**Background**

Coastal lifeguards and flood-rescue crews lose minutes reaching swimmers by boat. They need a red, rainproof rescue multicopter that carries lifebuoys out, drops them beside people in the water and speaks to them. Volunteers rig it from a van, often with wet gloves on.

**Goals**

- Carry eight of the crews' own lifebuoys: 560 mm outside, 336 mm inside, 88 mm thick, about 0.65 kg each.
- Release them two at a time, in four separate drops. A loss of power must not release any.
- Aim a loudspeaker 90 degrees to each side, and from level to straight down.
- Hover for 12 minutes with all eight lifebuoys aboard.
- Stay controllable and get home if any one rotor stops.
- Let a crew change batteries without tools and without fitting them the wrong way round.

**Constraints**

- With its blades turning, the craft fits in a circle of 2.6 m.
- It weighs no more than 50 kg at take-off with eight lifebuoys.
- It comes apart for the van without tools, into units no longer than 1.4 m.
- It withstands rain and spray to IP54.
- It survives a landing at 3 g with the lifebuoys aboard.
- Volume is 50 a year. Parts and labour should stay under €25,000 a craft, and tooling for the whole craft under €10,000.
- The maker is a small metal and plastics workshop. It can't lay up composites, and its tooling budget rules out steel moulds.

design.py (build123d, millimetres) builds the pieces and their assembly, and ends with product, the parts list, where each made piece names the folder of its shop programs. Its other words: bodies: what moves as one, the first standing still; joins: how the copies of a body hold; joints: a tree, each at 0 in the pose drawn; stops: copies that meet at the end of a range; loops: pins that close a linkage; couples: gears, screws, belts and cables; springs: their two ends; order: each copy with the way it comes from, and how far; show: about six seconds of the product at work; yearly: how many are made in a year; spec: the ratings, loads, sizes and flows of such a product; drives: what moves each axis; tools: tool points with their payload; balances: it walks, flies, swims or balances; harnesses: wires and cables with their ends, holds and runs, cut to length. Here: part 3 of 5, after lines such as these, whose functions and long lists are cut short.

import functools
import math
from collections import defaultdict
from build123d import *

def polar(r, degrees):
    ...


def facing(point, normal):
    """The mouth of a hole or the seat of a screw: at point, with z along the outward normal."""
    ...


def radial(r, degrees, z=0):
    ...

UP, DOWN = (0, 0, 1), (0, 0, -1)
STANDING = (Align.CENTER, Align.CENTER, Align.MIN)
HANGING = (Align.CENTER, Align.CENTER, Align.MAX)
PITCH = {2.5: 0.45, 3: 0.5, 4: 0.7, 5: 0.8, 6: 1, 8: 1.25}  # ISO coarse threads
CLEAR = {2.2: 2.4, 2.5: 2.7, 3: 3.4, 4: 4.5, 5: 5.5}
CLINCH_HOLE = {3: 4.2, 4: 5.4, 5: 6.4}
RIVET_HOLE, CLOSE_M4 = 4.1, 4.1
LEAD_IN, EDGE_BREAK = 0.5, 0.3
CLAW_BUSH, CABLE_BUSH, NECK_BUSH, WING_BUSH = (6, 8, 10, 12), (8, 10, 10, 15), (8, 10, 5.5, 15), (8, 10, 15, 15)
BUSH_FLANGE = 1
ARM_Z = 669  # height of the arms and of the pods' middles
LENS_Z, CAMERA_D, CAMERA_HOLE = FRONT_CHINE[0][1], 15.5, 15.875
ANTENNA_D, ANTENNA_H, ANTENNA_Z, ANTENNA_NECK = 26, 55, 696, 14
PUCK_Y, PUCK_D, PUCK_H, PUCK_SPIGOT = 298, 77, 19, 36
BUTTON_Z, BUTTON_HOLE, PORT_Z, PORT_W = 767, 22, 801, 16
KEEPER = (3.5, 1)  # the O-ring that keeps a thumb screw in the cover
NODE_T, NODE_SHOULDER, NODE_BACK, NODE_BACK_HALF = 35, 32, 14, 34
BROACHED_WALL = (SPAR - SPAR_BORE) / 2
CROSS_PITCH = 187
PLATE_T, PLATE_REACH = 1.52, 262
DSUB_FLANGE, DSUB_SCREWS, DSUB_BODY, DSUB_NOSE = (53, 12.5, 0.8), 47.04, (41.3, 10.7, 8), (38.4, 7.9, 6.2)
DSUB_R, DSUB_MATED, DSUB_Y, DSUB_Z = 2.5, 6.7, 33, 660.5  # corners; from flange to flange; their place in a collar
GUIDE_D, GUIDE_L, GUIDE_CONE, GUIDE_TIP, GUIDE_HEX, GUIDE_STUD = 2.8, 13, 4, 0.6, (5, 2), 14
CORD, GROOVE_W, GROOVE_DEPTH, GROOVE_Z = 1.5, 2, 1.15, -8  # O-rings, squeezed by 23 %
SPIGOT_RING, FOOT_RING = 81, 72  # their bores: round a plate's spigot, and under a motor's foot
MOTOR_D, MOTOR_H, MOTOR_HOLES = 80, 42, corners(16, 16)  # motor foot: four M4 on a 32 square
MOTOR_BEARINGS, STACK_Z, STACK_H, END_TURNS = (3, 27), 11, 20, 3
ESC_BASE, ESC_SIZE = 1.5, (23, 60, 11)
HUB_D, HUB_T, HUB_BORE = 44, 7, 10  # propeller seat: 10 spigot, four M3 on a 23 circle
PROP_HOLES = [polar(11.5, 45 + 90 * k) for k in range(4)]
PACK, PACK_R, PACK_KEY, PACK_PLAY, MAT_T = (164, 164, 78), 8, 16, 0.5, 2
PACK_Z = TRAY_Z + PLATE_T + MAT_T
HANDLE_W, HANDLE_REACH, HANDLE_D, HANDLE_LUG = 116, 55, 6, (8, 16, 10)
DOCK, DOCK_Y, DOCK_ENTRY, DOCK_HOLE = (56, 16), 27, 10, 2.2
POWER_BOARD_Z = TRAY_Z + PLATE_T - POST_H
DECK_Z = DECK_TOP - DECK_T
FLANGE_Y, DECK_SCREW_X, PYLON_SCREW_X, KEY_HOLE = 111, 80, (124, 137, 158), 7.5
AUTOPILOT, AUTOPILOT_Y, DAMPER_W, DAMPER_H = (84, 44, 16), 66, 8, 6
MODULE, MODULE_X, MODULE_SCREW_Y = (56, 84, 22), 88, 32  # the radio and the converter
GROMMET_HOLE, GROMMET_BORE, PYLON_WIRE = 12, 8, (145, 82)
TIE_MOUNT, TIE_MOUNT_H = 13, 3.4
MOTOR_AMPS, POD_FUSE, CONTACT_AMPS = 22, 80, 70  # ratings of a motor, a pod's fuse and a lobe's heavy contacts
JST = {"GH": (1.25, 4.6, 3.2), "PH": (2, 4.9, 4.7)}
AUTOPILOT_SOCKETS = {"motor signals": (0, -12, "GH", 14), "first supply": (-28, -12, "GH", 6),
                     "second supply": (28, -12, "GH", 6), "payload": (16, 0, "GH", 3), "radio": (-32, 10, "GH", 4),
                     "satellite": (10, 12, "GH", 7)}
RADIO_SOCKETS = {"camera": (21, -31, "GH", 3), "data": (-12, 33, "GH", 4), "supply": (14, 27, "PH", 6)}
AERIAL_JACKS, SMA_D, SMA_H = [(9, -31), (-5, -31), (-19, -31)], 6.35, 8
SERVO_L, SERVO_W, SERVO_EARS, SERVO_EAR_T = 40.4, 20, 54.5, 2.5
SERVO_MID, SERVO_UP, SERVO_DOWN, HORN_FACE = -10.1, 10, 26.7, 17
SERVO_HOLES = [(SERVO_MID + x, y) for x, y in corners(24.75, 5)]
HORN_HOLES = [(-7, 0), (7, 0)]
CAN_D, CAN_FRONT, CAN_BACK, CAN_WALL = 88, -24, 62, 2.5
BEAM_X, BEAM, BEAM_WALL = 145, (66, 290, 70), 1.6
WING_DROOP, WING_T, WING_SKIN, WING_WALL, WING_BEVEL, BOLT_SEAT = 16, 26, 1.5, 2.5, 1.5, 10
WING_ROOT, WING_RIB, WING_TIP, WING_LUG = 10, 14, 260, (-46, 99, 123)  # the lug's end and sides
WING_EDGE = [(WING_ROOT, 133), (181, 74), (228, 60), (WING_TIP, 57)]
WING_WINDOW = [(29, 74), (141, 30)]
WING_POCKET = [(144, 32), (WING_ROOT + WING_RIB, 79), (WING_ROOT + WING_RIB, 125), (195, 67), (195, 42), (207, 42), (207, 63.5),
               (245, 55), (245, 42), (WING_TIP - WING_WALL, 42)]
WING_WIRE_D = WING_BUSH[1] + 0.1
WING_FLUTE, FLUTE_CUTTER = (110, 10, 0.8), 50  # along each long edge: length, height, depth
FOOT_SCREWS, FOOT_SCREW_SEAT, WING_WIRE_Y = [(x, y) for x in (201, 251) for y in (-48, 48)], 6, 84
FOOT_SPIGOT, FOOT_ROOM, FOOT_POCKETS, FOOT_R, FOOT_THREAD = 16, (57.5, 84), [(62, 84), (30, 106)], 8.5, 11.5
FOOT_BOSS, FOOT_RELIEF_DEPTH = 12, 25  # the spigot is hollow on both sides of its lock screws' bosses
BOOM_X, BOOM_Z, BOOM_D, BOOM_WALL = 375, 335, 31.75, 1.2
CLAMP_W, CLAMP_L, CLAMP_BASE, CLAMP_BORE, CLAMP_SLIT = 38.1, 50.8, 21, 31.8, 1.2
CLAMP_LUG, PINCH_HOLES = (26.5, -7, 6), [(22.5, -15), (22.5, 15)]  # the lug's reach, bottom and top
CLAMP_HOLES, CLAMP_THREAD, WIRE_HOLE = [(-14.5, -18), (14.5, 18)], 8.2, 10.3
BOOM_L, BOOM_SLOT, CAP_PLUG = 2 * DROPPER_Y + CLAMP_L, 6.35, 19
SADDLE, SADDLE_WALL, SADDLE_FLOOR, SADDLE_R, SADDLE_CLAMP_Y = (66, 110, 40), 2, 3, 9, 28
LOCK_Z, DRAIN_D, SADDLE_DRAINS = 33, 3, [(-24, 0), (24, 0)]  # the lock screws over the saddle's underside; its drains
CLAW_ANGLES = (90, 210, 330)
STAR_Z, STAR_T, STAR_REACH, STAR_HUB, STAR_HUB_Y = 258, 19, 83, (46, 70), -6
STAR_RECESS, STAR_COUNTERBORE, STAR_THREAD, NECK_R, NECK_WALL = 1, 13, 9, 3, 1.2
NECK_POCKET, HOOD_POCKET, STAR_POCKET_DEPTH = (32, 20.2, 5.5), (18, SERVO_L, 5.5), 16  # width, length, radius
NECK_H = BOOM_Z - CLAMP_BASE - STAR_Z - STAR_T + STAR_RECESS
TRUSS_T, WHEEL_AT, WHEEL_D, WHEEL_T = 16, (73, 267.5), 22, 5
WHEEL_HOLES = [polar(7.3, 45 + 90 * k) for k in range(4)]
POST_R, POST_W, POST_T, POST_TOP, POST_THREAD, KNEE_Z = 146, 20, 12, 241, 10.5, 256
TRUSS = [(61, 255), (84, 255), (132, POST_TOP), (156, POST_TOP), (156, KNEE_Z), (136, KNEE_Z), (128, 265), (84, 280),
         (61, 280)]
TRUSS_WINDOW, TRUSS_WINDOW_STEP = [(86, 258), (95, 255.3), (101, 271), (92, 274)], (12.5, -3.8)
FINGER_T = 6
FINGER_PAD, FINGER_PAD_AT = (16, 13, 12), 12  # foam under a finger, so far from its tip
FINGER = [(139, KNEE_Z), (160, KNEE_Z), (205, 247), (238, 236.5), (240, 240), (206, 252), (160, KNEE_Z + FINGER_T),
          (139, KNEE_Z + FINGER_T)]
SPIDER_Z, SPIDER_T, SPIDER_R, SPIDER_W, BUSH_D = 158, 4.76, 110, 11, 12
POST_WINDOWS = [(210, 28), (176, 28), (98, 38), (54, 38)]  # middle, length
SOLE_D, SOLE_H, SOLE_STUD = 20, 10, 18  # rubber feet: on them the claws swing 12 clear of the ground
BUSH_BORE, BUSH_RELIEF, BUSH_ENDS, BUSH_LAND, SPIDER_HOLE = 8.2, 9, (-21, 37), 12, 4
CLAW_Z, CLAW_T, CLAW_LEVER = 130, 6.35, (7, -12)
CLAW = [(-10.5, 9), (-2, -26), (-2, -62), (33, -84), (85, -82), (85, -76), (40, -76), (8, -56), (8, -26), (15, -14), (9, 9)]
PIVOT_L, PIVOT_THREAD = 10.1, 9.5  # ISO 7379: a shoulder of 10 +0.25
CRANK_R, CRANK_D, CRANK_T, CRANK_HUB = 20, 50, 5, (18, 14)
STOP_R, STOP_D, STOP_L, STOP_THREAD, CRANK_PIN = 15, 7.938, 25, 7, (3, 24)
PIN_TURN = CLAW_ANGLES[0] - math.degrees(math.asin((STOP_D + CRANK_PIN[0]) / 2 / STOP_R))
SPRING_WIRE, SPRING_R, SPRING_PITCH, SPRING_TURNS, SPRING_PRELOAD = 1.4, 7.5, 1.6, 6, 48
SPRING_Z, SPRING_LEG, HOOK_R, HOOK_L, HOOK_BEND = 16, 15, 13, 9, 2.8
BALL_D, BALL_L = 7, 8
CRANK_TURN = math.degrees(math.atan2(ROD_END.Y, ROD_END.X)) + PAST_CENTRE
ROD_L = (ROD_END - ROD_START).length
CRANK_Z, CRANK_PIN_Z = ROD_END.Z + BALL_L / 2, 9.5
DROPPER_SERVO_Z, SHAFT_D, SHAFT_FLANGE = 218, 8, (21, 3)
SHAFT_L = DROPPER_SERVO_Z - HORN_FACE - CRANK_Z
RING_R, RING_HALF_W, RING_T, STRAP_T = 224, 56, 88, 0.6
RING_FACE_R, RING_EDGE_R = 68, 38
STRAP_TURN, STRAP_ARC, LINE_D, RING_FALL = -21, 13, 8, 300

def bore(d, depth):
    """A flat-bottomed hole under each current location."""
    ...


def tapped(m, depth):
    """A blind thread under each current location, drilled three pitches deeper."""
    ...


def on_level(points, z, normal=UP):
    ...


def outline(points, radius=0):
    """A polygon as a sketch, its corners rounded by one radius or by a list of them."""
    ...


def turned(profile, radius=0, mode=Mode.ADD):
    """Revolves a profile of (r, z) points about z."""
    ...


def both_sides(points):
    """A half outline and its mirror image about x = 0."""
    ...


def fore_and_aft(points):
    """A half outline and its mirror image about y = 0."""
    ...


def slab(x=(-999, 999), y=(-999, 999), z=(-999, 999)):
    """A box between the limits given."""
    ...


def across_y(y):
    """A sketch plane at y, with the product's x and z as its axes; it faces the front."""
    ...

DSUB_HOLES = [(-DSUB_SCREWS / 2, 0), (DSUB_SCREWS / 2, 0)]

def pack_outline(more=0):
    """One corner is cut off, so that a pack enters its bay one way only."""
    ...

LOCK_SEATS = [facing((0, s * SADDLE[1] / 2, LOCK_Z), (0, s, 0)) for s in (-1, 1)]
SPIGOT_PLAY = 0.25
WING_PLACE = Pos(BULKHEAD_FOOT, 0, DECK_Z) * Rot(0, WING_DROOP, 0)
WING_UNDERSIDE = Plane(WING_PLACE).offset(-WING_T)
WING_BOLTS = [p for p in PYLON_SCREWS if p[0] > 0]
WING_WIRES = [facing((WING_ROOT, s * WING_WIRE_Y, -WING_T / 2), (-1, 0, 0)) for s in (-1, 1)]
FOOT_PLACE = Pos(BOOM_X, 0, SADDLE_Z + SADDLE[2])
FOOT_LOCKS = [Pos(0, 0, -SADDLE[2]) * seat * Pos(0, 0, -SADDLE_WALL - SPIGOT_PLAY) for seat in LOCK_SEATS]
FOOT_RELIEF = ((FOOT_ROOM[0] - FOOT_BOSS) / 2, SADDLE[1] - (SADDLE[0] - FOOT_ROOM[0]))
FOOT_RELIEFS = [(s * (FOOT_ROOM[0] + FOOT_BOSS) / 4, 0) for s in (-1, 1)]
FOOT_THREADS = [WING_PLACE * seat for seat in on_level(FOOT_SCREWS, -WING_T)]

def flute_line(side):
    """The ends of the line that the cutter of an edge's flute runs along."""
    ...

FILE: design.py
def make_pylon_wing():
    """A drooping A-frame, hollow from below. Its two lugs are faced to lie under the deck, and bolted to the bulkheads."""
    end, inner, outer = WING_LUG
    half = [(WING_ROOT, inner), (end, inner), (end, outer), (WING_ROOT - 14, outer), *WING_EDGE]
    radii, pocket_radii = [7, 3, 3, 10, 10, 60, 60, SADDLE_R], [10, 7, 7, 7, 5, 5, 7, 7, 5, 7]
    deck = WING_PLACE.inverse() * Pos(0, 0, DECK_Z)
    with BuildPart() as wing:
        with BuildSketch():
            add(outline(fore_and_aft(half), radii + radii[::-1]))
            add(outline(fore_and_aft(WING_WINDOW), 14), mode=Mode.SUBTRACT)
        extrude(amount=-WING_T)
        chamfer(wing.edges().group_by(Axis.Z)[-1], WING_BEVEL)
        with BuildSketch(Plane.XY.offset(-WING_SKIN)):
            add(outline(fore_and_aft(WING_POCKET), pocket_radii + pocket_radii[::-1]))
            with Locations(((WING_ROOT + WING_WINDOW[0][0]) / 2, 0)):
                SlotOverall(2 * WING_WINDOW[0][1], WING_WINDOW[0][0] - WING_ROOT - 2 * WING_WALL, rotation=90)
        extrude(amount=-WING_T, mode=Mode.SUBTRACT)
        chamfer(wing.edges().group_by(Axis.Z)[0], EDGE_BREAK)
        with BuildSketch(Plane.XY.offset(-WING_T / 2)):
            for first, last in map(flute_line, (-1, 1)):
                SlotCenterPoint((first + last) / 2, last, FLUTE_CUTTER)
        extrude(amount=WING_FLUTE[1] / 2, both=True, mode=Mode.SUBTRACT)
        for lip in (-1, 1):
            with BuildSketch(Plane.XY.offset((lip * WING_FLUTE[1] - WING_T) / 2)):
                for first, last in map(flute_line, (-1, 1)):
                    SlotCenterPoint((first + last) / 2, last, FLUTE_CUTTER - 2 * (WING_FLUTE[2] - EDGE_BREAK))
            extrude(amount=lip * WING_FLUTE[2], taper=45, mode=Mode.SUBTRACT)
        split(bisect_by=Plane(deck), keep=Keep.BOTTOM)
        with Locations(*[deck * seat for seat in on_level(WING_BOLTS, -BOLT_SEAT)]):
            Hole(CLEAR[5] / 2)
            bore(10, WING_T)
        with Locations(*FOOT_SCREWS):
            CounterBoreHole(CLEAR[4] / 2, KEY_HOLE / 2, FOOT_SCREW_SEAT)
        chamfer(wing.edges(Select.LAST).group_by(Axis.Z)[-1], EDGE_BREAK)
        with Locations(*WING_WIRES):
            bore(WING_WIRE_D, WING_RIB + 6)
    return wing.part


def make_pylon_beam():
    """The fairing over a wing's lugs, bonded under the wing by a ledge."""
    floor, outside = DECK_Z - BEAM[2], BEAM_X + BEAM[0] / 2
    reach = WING_EDGE[0][1] + 0.3
    with BuildPart() as beam:
        with BuildSketch(Plane((BEAM_X, 0, floor))):
            RectangleRounded(*BEAM[:2], 12)
        extrude(amount=BEAM[2])
        fillet(beam.edges().group_by(Axis.Z)[0], 4)
        offset(amount=-BEAM_WALL, openings=beam.faces().sort_by(Axis.Z)[-1])
        add(WING_PLACE * slab((WING_ROOT, 99), (-reach, reach), (-WING_T - 2, -WING_T)) & slab(x=(0, outside - 0.5)))
        add(WING_PLACE * slab((0, 99), (-reach, reach), (-WING_T, 99)), mode=Mode.SUBTRACT)
        # the key's way to the bolts
        with BuildSketch(Plane((sum(PYLON_SCREW_X[::2]) / 2, 0, floor))):
            with GridLocations(0, 2 * FLANGE_Y, 1, 2):
                SlotCenterToCenter(PYLON_SCREW_X[-1] - PYLON_SCREW_X[0], 10)
        extrude(amount=BEAM_WALL, mode=Mode.SUBTRACT)
        for side in (-1, 1):
            with BuildSketch(across_y(side * BEAM[1] / 2)):
                with Locations((BEAM_X + 3, floor)):
                    RectangleRounded(27, 70, 3)
                    RectangleRounded(23, 66, 1, mode=Mode.SUBTRACT)
                    with Locations((0, 24)):
                        Circle(6)
            extrude(amount=0.7, both=True, mode=Mode.SUBTRACT)
    return beam.part


def make_pylon_foot():
    """Screwed under a wing's tip; its spigot plugs into the saddle. z = 0 is the saddle's rim."""
    rim = FOOT_PLACE.inverse()
    with BuildPart() as foot:
        with BuildSketch():
            RectangleRounded(*SADDLE[:2], SADDLE_R)
        extrude(amount=60)
        split(bisect_by=Plane(rim * Location(WING_UNDERSIDE)), keep=Keep.BOTTOM)
        with BuildSketch():
            RectangleRounded(*[size - 2 * (SADDLE_WALL + SPIGOT_PLAY) for size in SADDLE[:2]], SADDLE_R - SADDLE_WALL)
        extrude(amount=-FOOT_SPIGOT)
        chamfer(foot.edges().group_by(Axis.Z)[0], LEAD_IN)
        for z, size in ((-FOOT_SPIGOT, FOOT_ROOM), *((SADDLE_FLOOR, pocket) for pocket in FOOT_POCKETS)):
            with BuildSketch(Plane.XY.offset(z)):
                RectangleRounded(*size, FOOT_R)
            extrude(amount=80, mode=Mode.SUBTRACT)
        with BuildSketch(Plane.XY.offset(-FOOT_SPIGOT)):
            with Locations(*FOOT_RELIEFS):
                RectangleRounded(*FOOT_RELIEF, FOOT_R)
        extrude(amount=FOOT_RELIEF_DEPTH, mode=Mode.SUBTRACT)
        with Locations(*[rim * seat for seat in FOOT_THREADS]):
            tapped(4, FOOT_THREAD)
        with Locations(*FOOT_LOCKS):
            bore(5, 13)
    return foot.part


SADDLE_CLAMPS = [Pos(0, y, -CLAMP_BASE) * Rot(0, 180, 0) for y in (-SADDLE_CLAMP_Y, SADDLE_CLAMP_Y)]
SADDLE_HOLES = [tuple((clamp * Pos(*p)).position)[:2] for clamp in SADDLE_CLAMPS for p in CLAMP_HOLES]


def make_saddle():
    """The shoe that takes a pylon's foot and carries a boom; two knurled screws release it."""
    with BuildPart() as saddle:
        with BuildSketch():
            RectangleRounded(*SADDLE[:2], SADDLE_R)
        extrude(amount=SADDLE[2])
        with BuildSketch(Plane.XY.offset(SADDLE_FLOOR)):
            RectangleRounded(SADDLE[0] - 2 * SADDLE_WALL, SADDLE[1] - 2 * SADDLE_WALL, SADDLE_R - SADDLE_WALL)
        extrude(amount=SADDLE[2], mode=Mode.SUBTRACT)
        chamfer(saddle.faces().sort_by(Axis.Z)[-1].edges(), LEAD_IN)
        with Locations(*SADDLE_DRAINS):
            Hole(DRAIN_D / 2)
        with Locations(*SADDLE_HOLES):
            Hole(CLEAR[4] / 2)
        with GridLocations(0, 2 * SADDLE_CLAMP_Y, 1, 2):
            Hole(CABLE_BUSH[1] / 2)
        with Locations(*LOCK_SEATS):
            bore(CLEAR[5], 4)
    return saddle.part


PINCH_SEATS = on_level(PINCH_HOLES, CLAMP_LUG[2])


def clamp_outline():
    reach, low, high = CLAMP_LUG
    with BuildSketch(mode=Mode.PRIVATE) as sketch:
        Circle(CLAMP_W / 2)
        Rectangle(CLAMP_W, CLAMP_BASE, align=(Align.CENTER, Align.MAX))
        add(outline([(0, low - 8), (CLAMP_W / 2, low - 8), (reach, low), (reach, high), (0, high)]))
        for y in (low - 8, high):
            fillet(sketch.vertices().sort_by_distance((CLAMP_W / 2, y, 0))[0], 7.5)
    return sketch.sketch


def make_boom_clamp():
    """A slit collar along y with a flat foot; two screws across the slit draw it shut."""
    with BuildPart() as clamp:
        extrude(Plane.XZ * clamp_outline(), CLAMP_L / 2, both=True)
        with Locations(Plane.XZ):
            Hole(CLAMP_BORE / 2)
        chamfer(clamp.edges(Select.LAST).filter_by(GeomType.CIRCLE), LEAD_IN)
        add(slab(x=(0, 99), z=(-CLAMP_SLIT / 2, CLAMP_SLIT / 2)), mode=Mode.SUBTRACT)
        with Locations(*PINCH_SEATS):
            Cylinder(3, 9, align=STANDING, mode=Mode.SUBTRACT)
            bore(CLEAR[3], CLAMP_LUG[2])
            bore(3, 22)
        with Locations(*on_level(CLAMP_HOLES, -CLAMP_BASE, DOWN)):
            tapped(4, CLAMP_THREAD)
        with Locations(facing((0, 0, -CLAMP_BASE), DOWN)):
            bore(WIRE_HOLE, CLAMP_BASE)
    return clamp.part


BOOM_HOLES = on_level([(0, -SADDLE_CLAMP_Y), (0, SADDLE_CLAMP_Y)], BOOM_D / 2)


def make_boom():
    """A slot in each end lets a dropper slide on with its lead already drawn through the tube."""
    with BuildPart() as boom:
        with BuildSketch(Plane.XZ):
            Circle(BOOM_D / 2)
            Circle(BOOM_D / 2 - BOOM_WALL, mode=Mode.SUBTRACT)
        extrude(amount=BOOM_L / 2, both=True)
        with Locations(*BOOM_HOLES):
            bore(WIRE_HOLE, 6)
        with BuildSketch():
            with GridLocations(0, BOOM_L, 1, 2):
                SlotCenterToCenter(CLAMP_L, BOOM_SLOT, rotation=90)
        extrude(amount=-BOOM_D, mode=Mode.SUBTRACT)
    return boom.part


def make_boom_cap():
    """Its plug backs the slotted end of the boom under the clamp."""
    r, plug = CLAMP_W / 2, BOOM_D / 2 - BOOM_WALL - 0.1
    with BuildPart() as cap:
        turned([(0, 14), (r, 14), (r, 0), (plug, 0), (plug, 1 - CAP_PLUG), (plug - 1, -CAP_PLUG), (plug - 3, -CAP_PLUG),
                (plug - 3, 10), (0, 10)], [0, 9, 0, 0, 0, 0, 0, 4, 0])
    return cap.part


# ---------------------------------------------------------------- pieces: dropper
def make_dropper_neck():
    with BuildPart() as neck:
        with BuildSketch():
            RectangleRounded(CLAMP_W, CLAMP_L, NECK_R)
            offset(amount=-NECK_WALL, mode=Mode.SUBTRACT)
        extrude(amount=NECK_H)
    return neck.part


STAR_SERVO_HOLES = [(y, x) for x, y in SERVO_HOLES]
STAR_LUG_HOLES = [Rot(0, 0, a) * facing((WHEEL_AT[0], 0, WHEEL_AT[1] - STAR_Z), (0, 1, 0)) for a in CLAW_ANGLES]


def make_dropper_star():
    """The hub under the neck, with a half-lap lug for each truss arm. It is hollow inside the neck and inside the
    servo's hood; the servo's lead passes where the two pockets meet."""
    with BuildPart() as star:
        with BuildSketch() as plan:
            with Locations((0, STAR_HUB_Y)):
                RectangleRounded(*STAR_HUB, 5)
            hub_corners = plan.vertices()
            with PolarLocations(0, len(CLAW_ANGLES), CLAW_ANGLES[0]):
                Rectangle(STAR_REACH, TRUSS_T / 2, align=(Align.MIN, Align.MAX))
            fillet([v for v in plan.vertices() if Vector(v).length < STAR_REACH / 2
                    and all((Vector(v) - Vector(c)).length > 0.1 for c in hub_corners)], 5.5)
        extrude(amount=STAR_T)
        with BuildSketch(Plane.XY.offset(STAR_T)):
            RectangleRounded(CLAMP_W + 0.4, CLAMP_L + 0.4, NECK_R + 0.3)
        extrude(amount=-STAR_RECESS, mode=Mode.SUBTRACT)
        with BuildSketch(Plane.XY.offset(STAR_T)):
            RectangleRounded(*NECK_POCKET)
        extrude(amount=-STAR_POCKET_DEPTH, mode=Mode.SUBTRACT)
        with BuildSketch(Plane((0, SERVO_MID, 0))):
            RectangleRounded(*HOOD_POCKET)
        extrude(amount=STAR_POCKET_DEPTH, mode=Mode.SUBTRACT)
        with Locations(*on_level(CLAMP_HOLES, 0, DOWN)):
            CounterBoreHole(CLEAR[4] / 2, 4, STAR_COUNTERBORE)
        with Locations(*on_level(STAR_SERVO_HOLES, 0, DOWN)):
            tapped(3, STAR_THREAD)
        with Locations(*STAR_LUG_HOLES):
            bore(4, TRUSS_T / 2)
    return star.part


def make_truss_arm():
    """Lies in x (from the column) and y (from the floor), as do finger and post."""
    with BuildPart() as arm:
        extrude(outline(TRUSS, [11, 20, 20, 0, 0, 5, 5, 20, 11]), TRUSS_T / 2, both=True)
        for k in range(3):
            window = Pos(Vector(TRUSS_WINDOW_STEP) * k) * outline(TRUSS_WINDOW, 2.5)
            extrude(window, TRUSS_T, both=True, mode=Mode.SUBTRACT)
        add(slab(x=(0, STAR_REACH + 0.05), z=(0, 99)), mode=Mode.SUBTRACT)
        with Locations(WHEEL_AT):
            Hole(CLOSE_M4 / 2)
        with Locations(facing((POST_R, KNEE_Z, 0), (0, 1, 0))):
            bore(CLEAR[4], KNEE_Z - POST_TOP)
    return arm.part


WHEEL_PROFILE = [(CLEAR[4] / 2, 0), (WHEEL_D / 2, 0), (WHEEL_D / 2, WHEEL_T - 0.8), (WHEEL_D / 2 - 0.8, WHEEL_T),
                 (CLEAR[4] / 2, WHEEL_T)]


def make_arm_disc():
    """The pierced disc that clamps a truss arm to its lug."""
    with BuildPart() as disc:
        turned(WHEEL_PROFILE)
        with Locations(*WHEEL_HOLES):
            Hole(CLEAR[4] / 2)
    return disc.part


def make_upper_finger():
    with BuildPart() as finger:
        extrude(outline(FINGER, [0, 20, 120, 1, 1, 120, 26, 1]), TRUSS_T / 2 - 0.5, both=True)
        with Locations(facing((POST_R, KNEE_Z + FINGER_T, 0), (0, 1, 0))):
            bore(CLEAR[4], FINGER_T)
    return finger.part


def make_finger_pad():
    """Keeps the rings still, and gives way to thicker ones."""
    with BuildPart() as pad:
        with BuildSketch():
            RectangleRounded(*FINGER_PAD[:2], 2)
        extrude(amount=FINGER_PAD[2])
    return pad.part


def finger_pad_seat():
    root, tip = (Vector(r, 0, z) for r, z in FINGER[2:4])
    inward = (root - tip).normalized()
    return Location(Plane(tip + inward * FINGER_PAD_AT, x_dir=inward, z_dir=inward.cross(Vector(0, 1, 0))))


POST_TOP_HOLE = facing((POST_R, POST_TOP, 0), (0, 1, 0))
POST_SOLE_HOLE = facing((POST_R, SOLE_H, 0), (0, -1, 0))
POST_SPIDER_HOLE = facing((SPIDER_R, SPIDER_Z, 0), (0, -1, 0))


def make_claw_post():
    """Centres the rings, carries the claw on its side, and is one of the craft's legs."""
    inner, outer = POST_R - POST_W / 2, POST_R + POST_W / 2
    side = [(inner, SOLE_H), (outer, SOLE_H), (outer, POST_TOP), (inner, POST_TOP), (inner, SPIDER_Z + 24),
            (SPIDER_R + 10, SPIDER_Z + 7), (SPIDER_R - 6, SPIDER_Z + 7), (SPIDER_R - 6, SPIDER_Z), (inner, SPIDER_Z)]
    with BuildPart() as post:
        with BuildSketch():
            add(outline(side, [2, 2, 0, 0, 8, 8, 1, 1, 6]))
            for middle, length in POST_WINDOWS:
                with Locations((POST_R, middle)):
                    RectangleRounded(POST_W - 7, length, 3.5, mode=Mode.SUBTRACT)
        extrude(amount=POST_T / 2, both=True)
        with Locations((POST_R, CLAW_Z)):
            Hole(2.5)
        with Locations(POST_TOP_HOLE):
            tapped(4, POST_THREAD)
        with Locations(POST_SOLE_HOLE):
            tapped(6, SOLE_STUD + 1.5)
        with Locations(POST_SPIDER_HOLE):
            bore(3, 8)
    return post.part


def make_claw():
    """The hook under the lower ring, about its pivot"""
    with BuildPart() as claw:
        extrude(outline(CLAW, [8, 30, 25, 30, 2, 2, 30, 20, 10, 6, 8]), CLAW_T)
        Hole(CLAW_BUSH[1] / 2)
        with Locations(CLAW_LEVER):
            Hole(1.5)
    return claw.part


STOP_AT = polar(STOP_R, CLAW_ANGLES[0])


def make_spider():
    """Ties the three posts together. Its wide holes let it centre on the crank's shaft before it is screwed tight."""
    with BuildPart() as spider:
        with BuildSketch():
            Circle(STOP_R + 5)
            with PolarLocations(SPIDER_R / 2, len(CLAW_ANGLES), CLAW_ANGLES[0]):
                SlotCenterToCenter(SPIDER_R, SPIDER_W)
        extrude(amount=SPIDER_T)
        Hole(BUSH_D / 2)
        with PolarLocations(SPIDER_R, len(CLAW_ANGLES), CLAW_ANGLES[0]):
            Hole(SPIDER_HOLE / 2)
        with Locations(STOP_AT):
            Hole(CLOSE_M4 / 2)
    return spider.part


def make_crank_stop():
    """Hangs under the spider; z = 0 is its top."""
    with BuildPart() as stop:
        Cylinder(STOP_D / 2, STOP_L, align=HANGING)
        tapped(4, STOP_THREAD)
    return stop.part


BUSH_SEAT, BUSH_ARBOR = BUSH_D / 2 + 0.03, BUSH_D / 2 - 0.2
BUSH_PROFILE = [(BUSH_BORE / 2, BUSH_ENDS[0]), (BUSH_ARBOR, BUSH_ENDS[0]), (BUSH_ARBOR, -6), (BUSH_SEAT, LEAD_IN - 6),
                (BUSH_SEAT, 0), (10, 0), (10, 25), (9, 26), (6, 26), (6, BUSH_ENDS[1]), (BUSH_BORE / 2, BUSH_ENDS[1])]


def make_shaft_bush():
    """Only its lower end bears the shaft, with 0.2 of play left after pressing; the crank's spring sits round that end.
    Its neck ends just under the shaft's flange, so that it can't work out of the spider."""
    with BuildPart() as bush:
        turned(BUSH_PROFILE)
        with Locations((0, 0, BUSH_ENDS[1])):
            bore(BUSH_RELIEF, BUSH_ENDS[1] - BUSH_ENDS[0] - BUSH_LAND)
    return bush.part


# The spring's hook lies behind the crank's pin and its leg behind the stop; the coil runs anticlockwise between them.
HOOK_REACH = math.sqrt(HOOK_R ** 2 - SPRING_R ** 2)
SPRING_TURN = PIN_TURN + math.degrees(math.acos(SPRING_R / HOOK_R) - math.asin((CRANK_PIN[0] + SPRING_WIRE) / 2 / HOOK_R))
SPRING_COIL = (360 * SPRING_TURNS + CLAW_ANGLES[0] - SPRING_TURN
               - math.degrees(math.acos((SPRING_R + (STOP_D + SPRING_WIRE) / 2) / STOP_R)))
SPRING_TIPS = [Vector(SPRING_R, -HOOK_REACH, -HOOK_L),
               Vector(SPRING_R, SPRING_LEG, SPRING_PITCH * SPRING_COIL / 360).rotate(Axis.Z, SPRING_COIL)]


def make_crank_spring():
    hook, leg = SPRING_TIPS
    with BuildPart() as spring:
        with BuildLine() as path:
            FilletPolyline(hook, (hook.X, hook.Y, 0), (SPRING_R, 0, 0), radius=HOOK_BEND)
            coil = Helix(SPRING_PITCH, leg.Z, SPRING_R)
            Line(coil @ 1, leg)
        with BuildSketch(Plane(hook)):
            Circle(SPRING_WIRE / 2)
        sweep(path=path.wire())
    return spring.part


SHAFT_R = SHAFT_D / 2 - 0.03
SHAFT_PROFILE = [(0, 0), (SHAFT_R - LEAD_IN, 0), (SHAFT_R, LEAD_IN), (SHAFT_R, SHAFT_L - SHAFT_FLANGE[1]),
                 (SHAFT_FLANGE[0] / 2, SHAFT_L - SHAFT_FLANGE[1]), (SHAFT_FLANGE[0] / 2, SHAFT_L), (0, SHAFT_L)]
SHAFT_HOLES, SHAFT_PIN_HOLE = [(y, x) for x, y in HORN_HOLES], radial(SHAFT_R, PIN_TURN, CRANK_PIN_Z)


def make_crank_shaft():
    with BuildPart() as shaft:
        turned(SHAFT_PROFILE)
        with Locations(*SHAFT_HOLES):
            Hole(CLEAR[3] / 2)
        with Locations(SHAFT_PIN_HOLE):
            Hole(CRANK_PIN[0] / 2)
    return shaft.part


CRANK_PROFILE = [(SHAFT_D / 2, 0), (CRANK_D / 2, 0), (CRANK_D / 2, CRANK_T - LEAD_IN), (CRANK_D / 2 - LEAD_IN, CRANK_T),
                 (CRANK_HUB[0] / 2, CRANK_T), (CRANK_HUB[0] / 2, CRANK_HUB[1] - LEAD_IN),
                 (CRANK_HUB[0] / 2 - LEAD_IN, CRANK_HUB[1]), (SHAFT_D / 2, CRANK_HUB[1])]
CRANK_BALLS = [polar(CRANK_R, a + CRANK_TURN) for a in CLAW_ANGLES]
CRANK_PIN_HOLE = radial(CRANK_HUB[0] / 2, PIN_TURN, CRANK_PIN_Z)


def make_crank_disc():
    with BuildPart() as crank:
        turned(CRANK_PROFILE)
        with Locations(*CRANK_BALLS):
            Hole(1.5)
        with Locations(CRANK_PIN_HOLE):
            Hole(CRANK_PIN[0] / 2)
    return crank.part


# ---------------------------------------------------------------- bought units
def make_motor_stator():
    """Foot, bearing tube and a 72 mm stack of 24 teeth; z = 0 is the mounting face."""
    with BuildPart() as stator:
        turned([(9.5, 0), (39, 0), (39, 5.5), (37.5, 7), (12, 7), (12, 33), (9.5, 33), (9.5, 27), (8, 27), (8, 9), (9.5, 9)])
        with BuildSketch(Plane.XY.offset(STACK_Z)):
            Circle(36)
            Circle(12, mode=Mode.SUBTRACT)
            with PolarLocations(31.5, 24):
                Rectangle(11, 2.5, mode=Mode.SUBTRACT)
        extrude(amount=STACK_H)
        with Locations(*on_level(MOTOR_HOLES, 0, DOWN)):
            bore(4, 7)
    return stator.part


def make_motor_winding():
    with BuildPart() as winding:
        for z in (STACK_Z - END_TURNS, STACK_Z + STACK_H):
            turned([(26, z), (34.5, z), (34.5, z + END_TURNS), (26, z + END_TURNS)])
        with BuildSketch(Plane.XY.offset(STACK_Z)):
            with PolarLocations(30.3, 24):
                Rectangle(7.5, 2.3)
        extrude(amount=STACK_H)
    return winding.part


def make_motor_rotor():
    """The bell with its magnets, shaft, retaining collar and propeller seat."""
    r = MOTOR_D / 2
    with BuildPart() as rotor:
        turned([(0, 1), (5.3, 1), (5.3, 2.95), (3.98, 2.95), (3.98, 33.05), (5.3, 33.05), (5.3, 35), (36.5, 35), (36.5, 8),
                (r, 8), (r, 35.5), (r - 3, 38), (19, 39), (18, MOTOR_H), (HUB_BORE / 2, MOTOR_H),
                (HUB_BORE / 2, MOTOR_H + 5.5), (HUB_BORE / 2 - LEAD_IN, MOTOR_H + 6), (0, MOTOR_H + 6)])
        with Locations(*on_level(PROP_HOLES, MOTOR_H)):
            bore(3, 7)
    return rotor.part


def ring(bore_d, outside, wide):
    with BuildPart() as part:
        Cylinder(outside / 2, wide, align=STANDING)
        Hole(bore_d / 2)
    return part.part


def make_motor_controller():
    with BuildPart() as controller:
        with BuildSketch():
            RectangleRounded(41, 41, 4)
            with Locations(*MOTOR_HOLES):
                Circle(CLEAR[4] / 2, mode=Mode.SUBTRACT)
        extrude(amount=-ESC_BASE)
        with BuildSketch():
            RectangleRounded(*ESC_SIZE[:2], 2)
        extrude(amount=-ESC_SIZE[2])
    return controller.part


def make_servo_case():
    """z = 0 is the underside of the ears; the output points to +z, the lead leaves the floor."""
    with BuildPart() as case:
        with BuildSketch(Plane((SERVO_MID, 0, -SERVO_DOWN))):
            RectangleRounded(SERVO_L, SERVO_W, 1.5)
        extrude(amount=SERVO_DOWN + SERVO_UP)
        with BuildSketch():
            with Locations((SERVO_MID, 0)):
                RectangleRounded(SERVO_EARS, SERVO_W, 1.5)
            with Locations(*SERVO_HOLES):
                Circle(CLEAR[3] / 2, mode=Mode.SUBTRACT)
        extrude(amount=SERVO_EAR_T)
        with Locations((0, 0, SERVO_UP + 1.6)):
            Cylinder(6.5, 1.6, align=HANGING)
            bore(6, 6)
    return case.part


def make_servo_output():
    with BuildPart() as output:
        turned([(0, 5.7), (2.95, 5.7), (2.95, 13), (10, 13), (10, HORN_FACE), (0, HORN_FACE)])
        with Locations(*HORN_HOLES):
            Hole(1.5)
    return output.part


def make_horn_driver():
    """A compression driver with its amplifier, about z, from its back to its throat."""
    length = CAN_BACK - CAN_WALL - CAN_FRONT
    with BuildPart() as driver:
        turned([(2.5, 0), (16.5, 0), (36, 19.5), (36, 62), (17, 72), (17, length), (10, length), (10, 70), (0, 70),
                (0, 10), (2.5, 10)])
    return driver.part


def make_battery_pack():
    """Its socket is underneath, toward +y; two lugs on top take the handle."""
    with BuildPart() as pack:
        extrude(pack_outline(), PACK[2])
        chamfer(pack.edges().group_by(Axis.Z)[-1] + pack.edges().group_by(Axis.Z)[0], 2)
        with Locations((0, CROSS_PITCH / 2 - DOCK_Y)):
            Box(DOCK[0] + 2 * PACK_PLAY, DOCK[1] + 2 * PACK_PLAY, DOCK_ENTRY + 1, align=STANDING, mode=Mode.SUBTRACT)
        with Locations((0, 0, PACK[2])), GridLocations(HANDLE_W + HANDLE_D + HANDLE_LUG[0] + 0.4, 0, 2, 1):
            Box(*HANDLE_LUG, align=STANDING)
        with Locations(radial(0, 0, PACK[2] + HANDLE_D / 2)):
            Hole(HANDLE_D / 3 + 0.1)
    return pack.part


def make_pack_handle():
    """A bail about x, folded flat; stood up, it takes four fingers."""
    half = HANDLE_W / 2
    with BuildPart() as handle:
        with BuildLine() as path:
            FilletPolyline(*both_sides([(half, HANDLE_D), (half, -HANDLE_REACH)]), radius=12)
        with BuildSketch(Plane((half, HANDLE_D, 0), z_dir=(0, -1, 0))):
            Circle(HANDLE_D / 2)
        sweep(path=path.wire())
        with Locations(radial(half, 0), radial(half, 180)):
            Cylinder(HANDLE_D / 3, HANDLE_D / 2 + HANDLE_LUG[0], align=STANDING)
    return handle.part


def connector(shroud):
    """A D-sub on its seat, without its contacts"""
    length, width, high = DSUB_NOSE
    with BuildPart() as part:
        Box(*DSUB_FLANGE, align=STANDING)
        with BuildSketch():
            RectangleRounded(*DSUB_BODY[:2], DSUB_R)
        extrude(amount=-DSUB_BODY[2])
        with Locations(*DSUB_HOLES):
            Hole(1.55)
        with BuildSketch(Plane.XY.offset(DSUB_FLANGE[2])):
            RectangleRounded(length + 1.6 * shroud, width + 1.6 * shroud, DSUB_R)
            if shroud:
                RectangleRounded(length + 0.4, width + 0.4, DSUB_R, mode=Mode.SUBTRACT)
        extrude(amount=high)
        if not shroud:
            chamfer(part.edges().group_by(Axis.Z)[-1], LEAD_IN)
    return part.part


def make_battery_dock():
    """Its housing, without the blades and the sixteen legs that are soldered into the board"""
    with BuildPart() as dock:
        Box(*DOCK, PACK_Z + DOCK_ENTRY - POWER_BOARD_Z, align=STANDING)
        chamfer(dock.edges().group_by(Axis.Z)[-1], 1.5)
    return dock.part


def sockets(table, z):
    for x, y, series, pins in table.values():
        pitch, width, depth = JST[series]
        with Locations((x, y, z)):
            Box(pitch * (pins + 1) + 0.4, width, depth, align=HANGING, mode=Mode.SUBTRACT)


def make_autopilot():
    with BuildPart() as case:
        with BuildSketch():
            RectangleRounded(*AUTOPILOT[:2], 4)
        extrude(amount=AUTOPILOT[2])
        chamfer(case.edges().group_by(Axis.Z)[-1], 1)
        sockets(AUTOPILOT_SOCKETS, AUTOPILOT[2])
    return case.part


def make_converter():
    """A finned case with two tapped holes underneath; the radio has the same."""
    with BuildPart() as case:
        with BuildSketch():
            RectangleRounded(*MODULE[:2], 3)
        extrude(amount=MODULE[2])
        with Locations((0, 0, MODULE[2])), GridLocations(6, 0, 8, 1):
            Box(3, 40, 5, align=HANGING, mode=Mode.SUBTRACT)
        with Locations(*on_level([(0, -MODULE_SCREW_Y), (0, MODULE_SCREW_Y)], 0, DOWN)):
            bore(3, 8)
    return case.part


def make_radio():
    case = make_converter()
    with BuildPart() as radio:
        add(case)
        sockets(RADIO_SOCKETS, MODULE[2])
        with Locations(*on_level(AERIAL_JACKS, MODULE[2])):
            Cylinder(SMA_D / 2, SMA_H, align=STANDING)
    return radio.part


def make_damper():
    with BuildPart() as damper:
        Box(DAMPER_W, DAMPER_W, DAMPER_H, align=STANDING)
    return damper.part


def round_unit(profile, radius=0):
    with BuildPart() as unit:
        turned(profile, radius)
    return unit.part


ANTENNA_SEAT, ANTENNA_STUD = ANTENNA_Z - ARM_Z - NODE_T / 2, 8


def make_antenna_base():
    """Screwed into the fork before the skin closes; z = 0 is the skin's top."""
    neck, tip = ANTENNA_NECK / 2, -ANTENNA_SEAT - ANTENNA_STUD
    return round_unit([(0, tip), (4, tip), (4, -ANTENNA_SEAT), (neck, -ANTENNA_SEAT), (neck, 0), (4, 0), (4, ANTENNA_STUD),
                       (0, ANTENNA_STUD)])


def make_antenna():
    r, socket = ANTENNA_D / 2, ANTENNA_STUD + 2
    return round_unit([(0, socket), (4, socket), (4, 0), (r + 4, 0), (r + 4, 10), (r, 13), (r - 0.5, ANTENNA_H),
                       (0, ANTENNA_H)], [*[0] * 6, 3, 0])


def make_rubber_foot():
    r = SOLE_D / 2
    return round_unit([(0, -SOLE_H), (r - 1.2, -SOLE_H), (r, 0), (r - 1, 0), (r - 1, -1.5), (0, -1.5)], [0, 0.9, 0, 0, 0, 0])


def make_foot_stud():
    r = SOLE_D / 2 - 1
    return round_unit([(0, -1.5), (r, -1.5), (r, 0), (3, 0), (3, SOLE_STUD - 0.4), (2.6, SOLE_STUD), (0, SOLE_STUD)])


def make_satellite_receiver():
    r = PUCK_D / 2
    return round_unit([(0, -5), (PUCK_SPIGOT / 2, -5), (PUCK_SPIGOT / 2, 0), (r - 9, 0), (r, 6), (r - 1, PUCK_H),
                       (0, PUCK_H)], [0, 0, 0, 0, 2, 5, 0])


def make_camera():
    return round_unit([(0, -30), (CAMERA_D / 2, -30), (CAMERA_D / 2, 0), (9.5, 0), (9, 4), (6, 4), (5, 2), (0, 3)])

def make_arming_switch():
    return round_unit([(0, -26), (BUTTON_HOLE / 2, -26), (BUTTON_HOLE / 2, 0), (16, 0), (15, 4), (12, 4), (12, 6), (0, 7)])


def make_vent_plug():
    with BuildPart() as plug:
        with BuildSketch():
            RectangleRounded(PORT_W, PORT_W, 2.5)
        extrude(amount=2.5)
        Cylinder(5, 6, align=HANGING)
    return plug.part


def make_grommet():
    """z = 0 is the panel's top."""
    inside, r, lip, panel = GROMMET_BORE / 2, GROMMET_HOLE / 2, 2, 2
    return round_unit([(inside, -panel - lip), (r + lip, -panel - lip), (r + lip, -panel), (r, -panel), (r, 0), (r + lip, 0),
                       (r + lip, lip), (inside, lip)], [0.4, 0.8, 0.8, 0, 0, 0.8, 0.8, 0.4])


def o_ring(middle, cord=CORD):
    """As it lies in its groove, about a circle of this diameter."""
    with BuildPart() as seal:
        Torus(middle / 2, cord / 2)
    return seal.part


def make_tie_mount():
    """The wires run along x over its bridge."""
    with BuildPart() as mount:
        Box(TIE_MOUNT, TIE_MOUNT, 1, align=STANDING)
        Box(TIE_MOUNT - 4, 4, TIE_MOUNT_H, align=STANDING)
        with Locations((0, 0, 1)):
            Box(5, TIE_MOUNT, TIE_MOUNT_H - 2, align=STANDING, mode=Mode.SUBTRACT)
    return mount.part


def flanged_bush(bore_d, outside, length, flange):
    r, end = outside / 2, BUSH_FLANGE - length
    return round_unit([(bore_d / 2, end), (r - 0.3, end), (r, end + LEAD_IN), (r, 0), (flange / 2, 0),
                       (flange / 2, BUSH_FLANGE), (bore_d / 2, BUSH_FLANGE)])


def make_push_rod():
    """A ball link along x: the eye at the crank lies flat, the eye at the claw stands upright."""
    with BuildPart() as rod:
        with Locations(radial(ROD_L, 0)):
            Cylinder(1.5, ROD_L, align=HANGING)
        with Locations(radial(20, 0), radial(ROD_L, 0)):
            Cylinder(1.9, 20, align=HANGING)
        with Locations(Pos(), Pos(ROD_L, 0, 0) * Rot(90, 0, 0)):
            Cylinder(5.5, 4)
            Sphere(BALL_D / 2 + 0.03, mode=Mode.SUBTRACT)
    return rod.part


def make_rod_ball():
    with BuildPart() as ball:
        Sphere(BALL_D / 2)
        Cylinder(2.1, BALL_L)
        Hole(1.55)
    return ball.part


def buoy_section(more=0):
    """An oval of four arcs."""
    with BuildSketch(mode=Mode.PRIVATE) as oval:
        for side, mode in ((-1, Mode.ADD), (1, Mode.INTERSECT)):
            with Locations((RING_R, side * (RING_FACE_R - RING_T / 2))):
                Circle(RING_FACE_R + more, mode=mode)
        fillet(oval.vertices(), RING_EDGE_R + more)
    return oval.sketch


def make_lifebuoy():
    with BuildPart() as buoy:
        revolve(Plane.XZ * buoy_section())
    return buoy.part


LINE_R = RING_R + RING_HALF_W + STRAP_T + LINE_D / 2 + 1


def make_buoy_strap():
    with BuildPart() as strap:
        with BuildSketch(Plane.XZ.rotated((0, 0, -STRAP_ARC / 2))):
            with Locations((LINE_R, 0)):
                Circle(LINE_D / 2 + 1.4)
                Circle(LINE_D / 2 + 0.1, mode=Mode.SUBTRACT)
            add(buoy_section(STRAP_T))
            add(buoy_section(), mode=Mode.SUBTRACT)
        revolve(revolution_arc=STRAP_ARC)
    return strap.part


def two_arcs(start, leaving, end, arriving):
    """A smooth way between two points with given directions."""
    chord, both = end - start, leaving + arriving
    spread = 4 - both.dot(both)
    reach = (math.sqrt(chord.dot(both) ** 2 + spread * chord.dot(chord)) - chord.dot(both)) / spread
    first = TangentArc(start, (start + end + (leaving - arriving) * reach) / 2, tangent=leaving)
    TangentArc(first @ 1, end, tangent=first % 1)


def make_grab_line():
    """Runs through the four straps and hangs between them."""
    held = STRAP_ARC / 2 + 1
    knots = [(Vector(*polar(r, a), z), Vector(polar(1, a + 90)))
             for r, a, z in ((LINE_R, held, 0), (LINE_R + 8, 45, -38), (LINE_R, 90 - held, 0))]
    with BuildPart() as line:
        with BuildLine() as path:
            arc = CenterArc((0, 0), LINE_R, -held, 2 * held)
            for first, second in zip(knots, knots[1:]):
                two_arcs(*first, *second)
        with BuildSketch(Plane(arc @ 0, z_dir=arc % 0)):
            Circle(LINE_D / 2)
        quarter = sweep(path=path.wire())
        add([quarter.rotate(Axis.Z, 90 * k) for k in (1, 2, 3)])
    return line.part


# ---------------------------------------------------------------- standard parts
CAP_HEADS = {3: (5.5, 2.5), 4: (7, 3), 5: (8.5, 4)}  # ISO 4762: head, key
BUTTON_HEADS = {2.5: (4.7, 1.3, 1.5), 3: (5.7, 1.65, 2), 4: (7.6, 2.2, 2.5), 5: (9.5, 2.75, 3)}  # ISO 7380
CLINCH_BODY = {4: (7.9, 2), 5: (8.7, 2)}


def socket_part(profile, key, radius=0):
    """A turned screw with a hexagon socket in its top."""
    top = max(z for _, z in profile)
    with BuildPart() as screw:
        turned(profile, radius)
        with BuildSketch(Plane.XY.offset(top)):
            RegularPolygon(key / 2, 6, major_radius=False)
        extrude(amount=-0.55 * key, mode=Mode.SUBTRACT)
    return screw.part


def shank(m, length):
    return [(0, -length), (0.38 * m, -length), (m / 2, 0.12 * m - length), (m / 2, 0)]


def cap_screw(m, length):
    head, key = CAP_HEADS[m]
    return socket_part([*shank(m, length), (head / 2, 0), (head / 2, 0.9 * m), (0.45 * head, m), (0, m)], key)


def button_screw(m, length):
    head, high, key = BUTTON_HEADS[m]
    dome = [(head / 2, 0), (head / 2, 0.15 * high), (0.45 * head, 0.4 * high), (0.25 * head, high), (0, high)]
    return socket_part([*shank(m, length), *dome], key)


def tapping_screw(length):
    return socket_part([(0, -length), (0.3, -length), (1.1, 1.8 - length), (1.1, 0), (2.1, 0), (2.1, 1), (1.4, 1.8),
                        (0, 1.8)], 1.5)


def make_shoulder_screw():
    """ISO 7379; z = 0 is the end of the shoulder."""
    r = CLAW_BUSH[0] / 2 - 0.02
    return socket_part([*shank(5, PIVOT_THREAD)[:3], (2.5, -2.4), (1.93, -2.4), (1.93, 0), (r, 0), (r, PIVOT_L),
                        (5, PIVOT_L), (5, PIVOT_L + 4.5), (0, PIVOT_L + 4.5)], 3)


def make_crank_pin():
    """ISO 8752, as driven in."""
    d, length = CRANK_PIN
    with BuildPart() as pin:
        Cylinder(d / 2, length, align=HANGING)
        chamfer(pin.edges().filter_by(GeomType.CIRCLE), 0.3)
        Hole(0.3 * d)
        add(slab((-0.18, 0.18), (-d, 0)), mode=Mode.SUBTRACT)
    return pin.part


def make_guide_pin():
    """z = 0 is the face of its hexagon that bears on the plug's flange."""
    r, tip = GUIDE_D / 2, GUIDE_L + GUIDE_CONE
    with BuildPart() as pin:
        turned([*shank(3, GUIDE_STUD), (r, 0), (r, GUIDE_L), (GUIDE_TIP / 2, tip), (0, tip)])
        with BuildSketch():
            RegularPolygon(GUIDE_HEX[0] / 2, 6, major_radius=False, rotation=30)
        extrude(amount=GUIDE_HEX[1])
    return pin.part


def make_lock_screw():
    return socket_part([*shank(5, 10), (5.5, 0), (5.5, 4), (4.5, 5), (0, 5)], 3)


def thumb_screw(m, length, high):
    """DIN 464, or without its collar DIN 653; the knurl isn't drawn"""
    r, disc = 2 * m, high - m / 2 - 1.5
    collar = [(m, 0), (m, disc)] if disc else []
    return round_unit([*shank(m, length), *collar, (r, disc), (r, high - LEAD_IN), (r - LEAD_IN, high), (0, high)])


def clinch_nut(m):
    body, high = CLINCH_BODY[m]
    hole = CLINCH_HOLE[m] / 2
    return round_unit([(m / 2, -0.9), (hole, -0.9), (hole, 0), (body / 2, 0), (body / 2, high), (m / 2, high)])


def insert(m, length):
    return round_unit([(m / 2, -length), (m / 2 + 0.5, -length), (m / 2 + 0.5, 0), (m / 2, 0)])


def dowel(d, length):
    return round_unit([(0, 0), (d / 2 - 0.3, 0), (d / 2, 0.8), (d / 2, length - 0.8), (d / 2 - 0.3, length), (0, length)])


def make_lock_nut():
    with BuildPart() as nut:
        with BuildSketch():
            RegularPolygon(2.75, 6, major_radius=False)
        extrude(amount=2.4)
        Cylinder(2.5, 4, align=STANDING)
        Hole(1.5)
    return nut.part


def make_rivet():
    """As set, through plate and tube wall."""
    grip = PLATE_T + BROACHED_WALL
    return round_unit([(1, 1.5), (4, 0.4), (4, 0), (2, 0), (2, -grip), (2.7, -grip), (2.7, -grip - 1.5), (2, -grip - 4),
                       (0, -grip - 4), (0, 0), (1, 0)])

# ---------------------------------------------------------------- the list of pieces
def made(material, finish, *names):
    return {name: {"folder": name.lower().replace(" ", "_"), "material": material, "finish": finish} for name in names}


def bought(what, material, finish, grams, **more):
    return {"bought": what, "material": material, "finish": finish, "grams": grams, **more}


def threads(m, points, top, bottom, male=False):
    return [{"male": male, "d": m, "pitch": PITCH[m], "from": [x, y, top], "to": [x, y, bottom]} for x, y in points]


RED, ANODISED = "#c8161d paint", "#1c1c1e anodised aluminium"
MOTOR = "sealed brushless outrunner motor 7220, 120 KV, 12S 43.2 V, 22 A, 1500 W peak, two 698 bearings"
SERVO = "waterproof brushless servo, standard case, bottom lead, metal gears 300:1, 24 V, 3.2 N m, with feedback wire"
BATTERY = ("lithium-ion battery pack 43.2 V 20 Ah, 12S4P of 21700 power cells, 220 A for 2 minutes, with handle, fuse, thermistor "
           "and protection board that switches on softly once docked, joins a second pack only within 0.5 V, "
           "and takes 100 A of braking current")
LOBE_CONNECTOR = f"sealed D-sub 13W3 {{}} with two {CONTACT_AMPS} A high-current contacts of size 8 and one coaxial"
SOLE = "rubber foot with stud 20 x 10, M6 x 18, 70 Shore A, 35 kg"
BALL_LINK = "ball link push rod with two M3 rod ends"
BUOY = "foam lifebuoy 560 x 336 with straps and grab line"
CAP_SCREWS = [(3, 8), (3, 10), (3, 12), (3, 14), (3, 30), (3, 50), (4, 10), (4, 12), (4, 30), (4, 50), (5, 20)]
BUTTON_SCREWS = [(2.5, 5), (3, 4), (3, 5), (3, 6), (3, 8), (3, 10), (3, 16), (3, 20), (4, 8), (4, 10), (4, 20), (5, 10)]
SEAM_STRIPS = [f"{hand} {where} strip" for hand in ("Right", "Left") for where in ("nose", "flank")]
PIECES = {
    **made("ASA", RED, "Upper shell", "Lower shell"),
    **made("PA12", RED, "Right intake", "Left intake", "Fin", "Upper lobe", "Lower lobe", "Arm fairing", "Mast"),
    **made("PA12", "#e8301c paint", "Horn"),
    **made("PA12", "grey paint", "Lobe collar", "Lobe latch"),
    **made("PA12", "#2b2b2d paint", "Battery cover", "Pylon beam", "Gimbal base"),
    **made("PA12", "black plastic", "Fork cap", "Driver can", "Servo cover", "Servo hood", "Boom cap", "Lobe root",
           "Bay liner", "Shell boss", *SEAM_STRIPS),
    **made("PA12", "white plastic", "Pod lens"),
    **made("aluminium 6061-T6", "aluminium", "Side spar", "Tail spar", "Rail", "Cross member", "Top plate",
           "Battery tray", "Arm tube", "Horn disc"),
    **made("aluminium 7075-T6", "aluminium", "Fork node"),
    **made("aluminium 7075-T6", ANODISED, "Spindle gear", "Servo gear", "Pylon wing", "Boom"),
    **made("aluminium 5052-H32", "aluminium", "Bulkhead", "Side brace"),
    **made("aluminium 6061-T6", ANODISED, "Avionics deck", "Intake grille", "Lobe spar", "Pod housing", "Motor plate",
           "Propeller plate", "Pan spindle", "Yoke head", "Drive arm", "Idler arm", "Pylon foot", "Saddle", "Boom clamp",
           "Dropper neck", "Dropper star", "Truss arm", "Arm disc", "Upper finger", "Claw post", "Claw", "Spider",
           "Crank shaft", "Crank disc", "Crank stop"),
    **made("stainless spring steel 301", "stainless steel", "Crank spring"),
    **made("acetal (POM)", "black plastic", "Shaft bush"),
    **made("rubber EPDM", "black rubber", "Battery mat"),
    **made("foam", "#3a3a3c rubber", "Cover seal"),
    **made("foam", "black foam", "Deck seal", "Battery pad", "Intake filter", "Vent filter", "Finger pad", "Socket gasket"),
    **made("aluminium 6061-T6", "aluminium", "Socket plate"),
    **made("FR4", "green", "Power board", "Payload board", "Light board"),
    **{f"{hand} propeller": bought(f"carbon propeller 29 x 9.5 inch, {hand.lower()}, balanced", "carbon fibre",
                                   "#26282c plastic", 100) for hand in ("Anticlockwise", "Clockwise")},
    "Motor stator": bought(MOTOR, "aluminium", ANODISED, 215, threads=threads(4, MOTOR_HOLES, 0, 7)),
    "Motor winding": bought(MOTOR, "copper", "copper", 90),
    "Motor bearing": bought(MOTOR, "stainless steel", "stainless steel", 7),
    "Motor rotor": bought(MOTOR, "aluminium", ANODISED, 160, threads=threads(3, PROP_HOLES, MOTOR_H, MOTOR_H - 7)),
    "Motor controller": bought("potted brushless speed controller 60 A, 12S, opto-isolated input", "aluminium", ANODISED, 36),
    "Servo case": bought(SERVO, "aluminium", "#5b2470 paint", 62),
    "Servo output": bought(SERVO, "aluminium", ANODISED, 4, threads=threads(3, HORN_HOLES, HORN_FACE, 13)),
    "Horn driver": bought("sealed horn loudspeaker driver with potted amplifier, IP66, 24 V 30 W, 50 W peak", "aluminium",
                          ANODISED, 380, threads=threads(5, [(0, 0)], 0, 10)),
    "Battery pack": bought(BATTERY, "PC-ABS", "dark grey plastic", 3900),
    "Pack handle": bought(BATTERY, "aluminium", "aluminium", 18),
    "Battery dock": bought("two-pole blade connector for boards with two data pins, 100 A, 220 A for 2 minutes", "PBT", "yellow plastic", 30),
    **{f"Lobe {half}": bought(LOBE_CONNECTOR.format(half), "PBT", "zinc steel", 18) for half in ("socket", "plug")},
    "Guide pin": bought("blind-mate guide pin for D-sub connectors, 2.8 x 17, stud M3 x 14", "stainless steel",
                        "stainless steel", 1.7, threads=threads(3, [(0, 0)], 0, -GUIDE_STUD, male=True)),
    "Autopilot": bought("flight controller, 16 outputs, two inertial units and barometer, 5 V 2.5 W", "aluminium",
                        "dark grey plastic", 50),
    "Radio": bought("video, voice and command radio, three aerials, 24 V 10 W", "aluminium", ANODISED, 120,
                    threads=threads(3, [(0, -MODULE_SCREW_Y), (0, MODULE_SCREW_Y)], 0, 8)),
    "Converter": bought("potted DC converter 36-60 V to 24 V, 240 W", "aluminium", "aluminium", 200,
                        threads=threads(3, [(0, -MODULE_SCREW_Y), (0, MODULE_SCREW_Y)], 0, 8)),
    "Damper": bought(f"self-adhesive silicone gel damper {DAMPER_W} x {DAMPER_W} x {DAMPER_H}, modulus 40 kPa", "silicone",
                     "blue rubber", 0.4),
    "Antenna base": bought("antenna base with two M8 studs and coax lead", "brass", "nickel", 14,
                           threads=threads(8, [(0, 0)], -ANTENNA_SEAT, -ANTENNA_SEAT - ANTENNA_STUD, male=True)
                           + threads(8, [(0, 0)], 0, ANTENNA_STUD, male=True)),
    "Antenna": bought("screw-on stub antenna 1.4 GHz", "ASA", "black plastic", 16,
                      threads=threads(8, [(0, 0)], 0, ANTENNA_STUD + 2)),
    "Satellite receiver": bought("satellite receiver with compass, 5 V 0.5 W", "ASA", "#2b2b2d plastic", 55),
    "Camera": bought("sealed bullet camera 15.5 x 30, 5 V 1 W", "aluminium", "black plastic", 12),
    "Arming switch": bought("sealed push button switch 22 mm, latching, 60 V 2 A", "PA6", "black plastic", 18),
    "Vent plug": bought("membrane breather plug 10 mm", "PA6", "#2b2b2d plastic", 1),
    "Grommet": bought("rubber grommet for a 12 mm hole, 12 x 8, 2 mm panel", "rubber EPDM", "black rubber", 0.95),
    "Tie mount": bought("self-adhesive cable tie mount 13 x 13", "PA6", "black plastic", 0.3),
    "Push rod": bought(BALL_LINK, "stainless steel", "blackened steel", 8),
    "Rod ball": bought(BALL_LINK, "stainless steel", "stainless steel", 1),
    **{name: bought("flanged plain bush {} x {} x {}, flange {}, plastic".format(*sizes), "PA6", "dark grey plastic", grams)
       for name, sizes, grams in (("Claw bush", CLAW_BUSH, 0.41), ("Cable bush", CABLE_BUSH, 0.55),
                                  ("Neck bush", NECK_BUSH, 0.37), ("Wing bush", WING_BUSH, 0.76))},
    "Shoulder screw": bought("shoulder screw 6 x 10, M5, ISO 7379", "stainless steel", "stainless steel", 5.9,
                             threads=threads(5, [(0, 0)], -2.4, -PIVOT_THREAD, male=True)),
    "Crank pin": bought("slotted spring pin ISO 8752 3 x 24, heavy duty", "stainless steel", "stainless steel", 0.8),
    "Lock screw": bought("knurled socket screw M5 x 10", "aluminium", "#c8161d anodised aluminium", 2,
                         threads=threads(5, [(0, 0)], 0, -10, male=True)),
    "Lobe screw": bought("knurled thumb screw DIN 653 M5 x 35", "stainless steel", "blackened steel", 15,
                         threads=threads(5, [(0, 0)], -3, -35, male=True)),
    "Cover screw": bought("knurled thumb screw DIN 464 M4 x 16", "stainless steel", "stainless steel", 9,
                          threads=threads(4, [(0, 0)], 0, -16, male=True)),
    "Rubber foot": bought(SOLE, "rubber NR", "black rubber", 3),
    "Foot stud": bought(SOLE, "steel", "zinc steel", 7, threads=threads(6, [(0, 0)], 0, SOLE_STUD, male=True)),
    "Lifebuoy": bought(BUOY, "foam", "white plastic", 560, prop=True),
    "Buoy strap": bought(BUOY, "fabric", "#d8363a plastic", 6, prop=True),
    "Grab line": bought(BUOY, "PP", "white plastic", 55, prop=True),
    "Rivet": bought("sealed blind rivet ISO 15973 4 x 8", "aluminium", "aluminium", 0.7, set=True),
    "Pan bearing inner": {"bought": "BEARING 6803"}, "Pan bearing outer": {"bought": "BEARING 6803"},
    "Tilt bearing inner": {"bought": "BEARING 688"}, "Tilt bearing outer": {"bought": "BEARING 688"},
    "Trunnion": {"bought": "ISO2338 8x30"}, "Lock nut": {"bought": "ISO10511 M3"}, "Standoff": {"bought": "STANDOFF M3x12"},
    "Spigot O-ring": {"bought": f"ORING {SPIGOT_RING}x{CORD}"}, "Foot O-ring": {"bought": f"ORING {FOOT_RING}x{CORD}"},
    "Screw keeper": {"bought": "ORING {}x{}".format(*KEEPER)},
    "Tapping screw": {"bought": "TAPPING 2.2x6.5", "finish": "stainless steel"},
    "Horn screw": {"bought": "TAPPING 2.2x9.5", "finish": "stainless steel"},
    **{f"Clinch nut M{m}": {"bought": f"CLINCH M{m}"} for m in (4, 5)},
    "Insert M4": {"bought": "INSERT M4x8"},
    **{f"{kind} screw M{m}x{length}": {"bought": f"{norm} M{m}x{length}", "finish": "#3c3c40 stainless steel"}
       for kind, norm, sizes in (("Cap", "ISO4762", CAP_SCREWS), ("Button", "ISO7380", BUTTON_SCREWS))
       for m, length in sizes},
}

# ---------------------------------------------------------------- putting it together
# Every screw that goes into metal gets medium threadlocker.
PLACES, BODIES = defaultdict(list), defaultdict(list, airframe=[])
ORDER, JOINS, JOINTS, STOPS, LOOPS, COUPLES, DRIVES, TOOLS, SPRINGS = [], [], [], [], [], [], [], [], []
TIE_MOUNTS = {}
FLIP = Rot(180, 0, 0)


def point(place, x=0, y=0, z=0):
    return [round(v, 3) for v in (place * Pos(x, y, z)).position]


def heading(place, x=0, y=0, z=0):
    return [round(v, 6) for v in ((place * Pos(x, y, z)).position - place.position).normalized()]


def copy_of(piece, place, body="airframe", **joins):
    """Adds a copy to the assembly; each further word names a join, and the copies that it is made with."""
    PLACES[piece].append(place)
    name = f"{piece}-{len(PLACES[piece])}"
    BODIES[body].append(name)
    for how, others in joins.items():
        JOINS.extend([name, other, how] for other in ([others] if isinstance(others, str) else others))
    return name


def put(steps, names, way, travel):
    steps.append({"put": names, "from": list(way), "travel": travel})


def fit(steps, piece, place, way=UP, travel=60, body="airframe", **joins):
    """A copy and its step of the order; it comes from way, in its own coordinates."""
    name = copy_of(piece, place, body, **joins)
    put(steps, [name], heading(place, *way), travel)
    return name


def fit_all(steps, piece, seats, on=Location(), body="airframe", travel=25, **joins):
    """Screws and the like, each along its own axis into a seat of the piece at the place on."""
    return [fit(steps, piece, on * seat, UP, travel, body, **joins) for seat in seats]


def fit_group(steps, name, group, way, travel):
    steps.append({"group": name, "steps": group})
    put(steps, ["@" + name], way, travel)


def fit_tie_mount(steps, use, place, on, body="airframe"):
    TIE_MOUNTS[use] = fit(steps, "Tie mount", place, UP, 15, body, glue=on), place


def hinge(name, on, place, way=UP, span=None, **more):
    JOINTS.append({"name": name, "type": "hinge", "on": on, "moves": name, "at": point(place),
                   "axis": heading(place, *way), **({"range": span} if span else {}), **more})


def fit_servo(steps, place, body, output_body, joint, speed):
    units = [copy_of("Servo case", place, body), copy_of("Servo output", place, output_body)]
    put(steps, units, heading(place, *UP), 40)
    DRIVES.append({"joint": joint, "by": units, "rated": 1, "peak": 3.2, "speed": speed})
    return units[0]
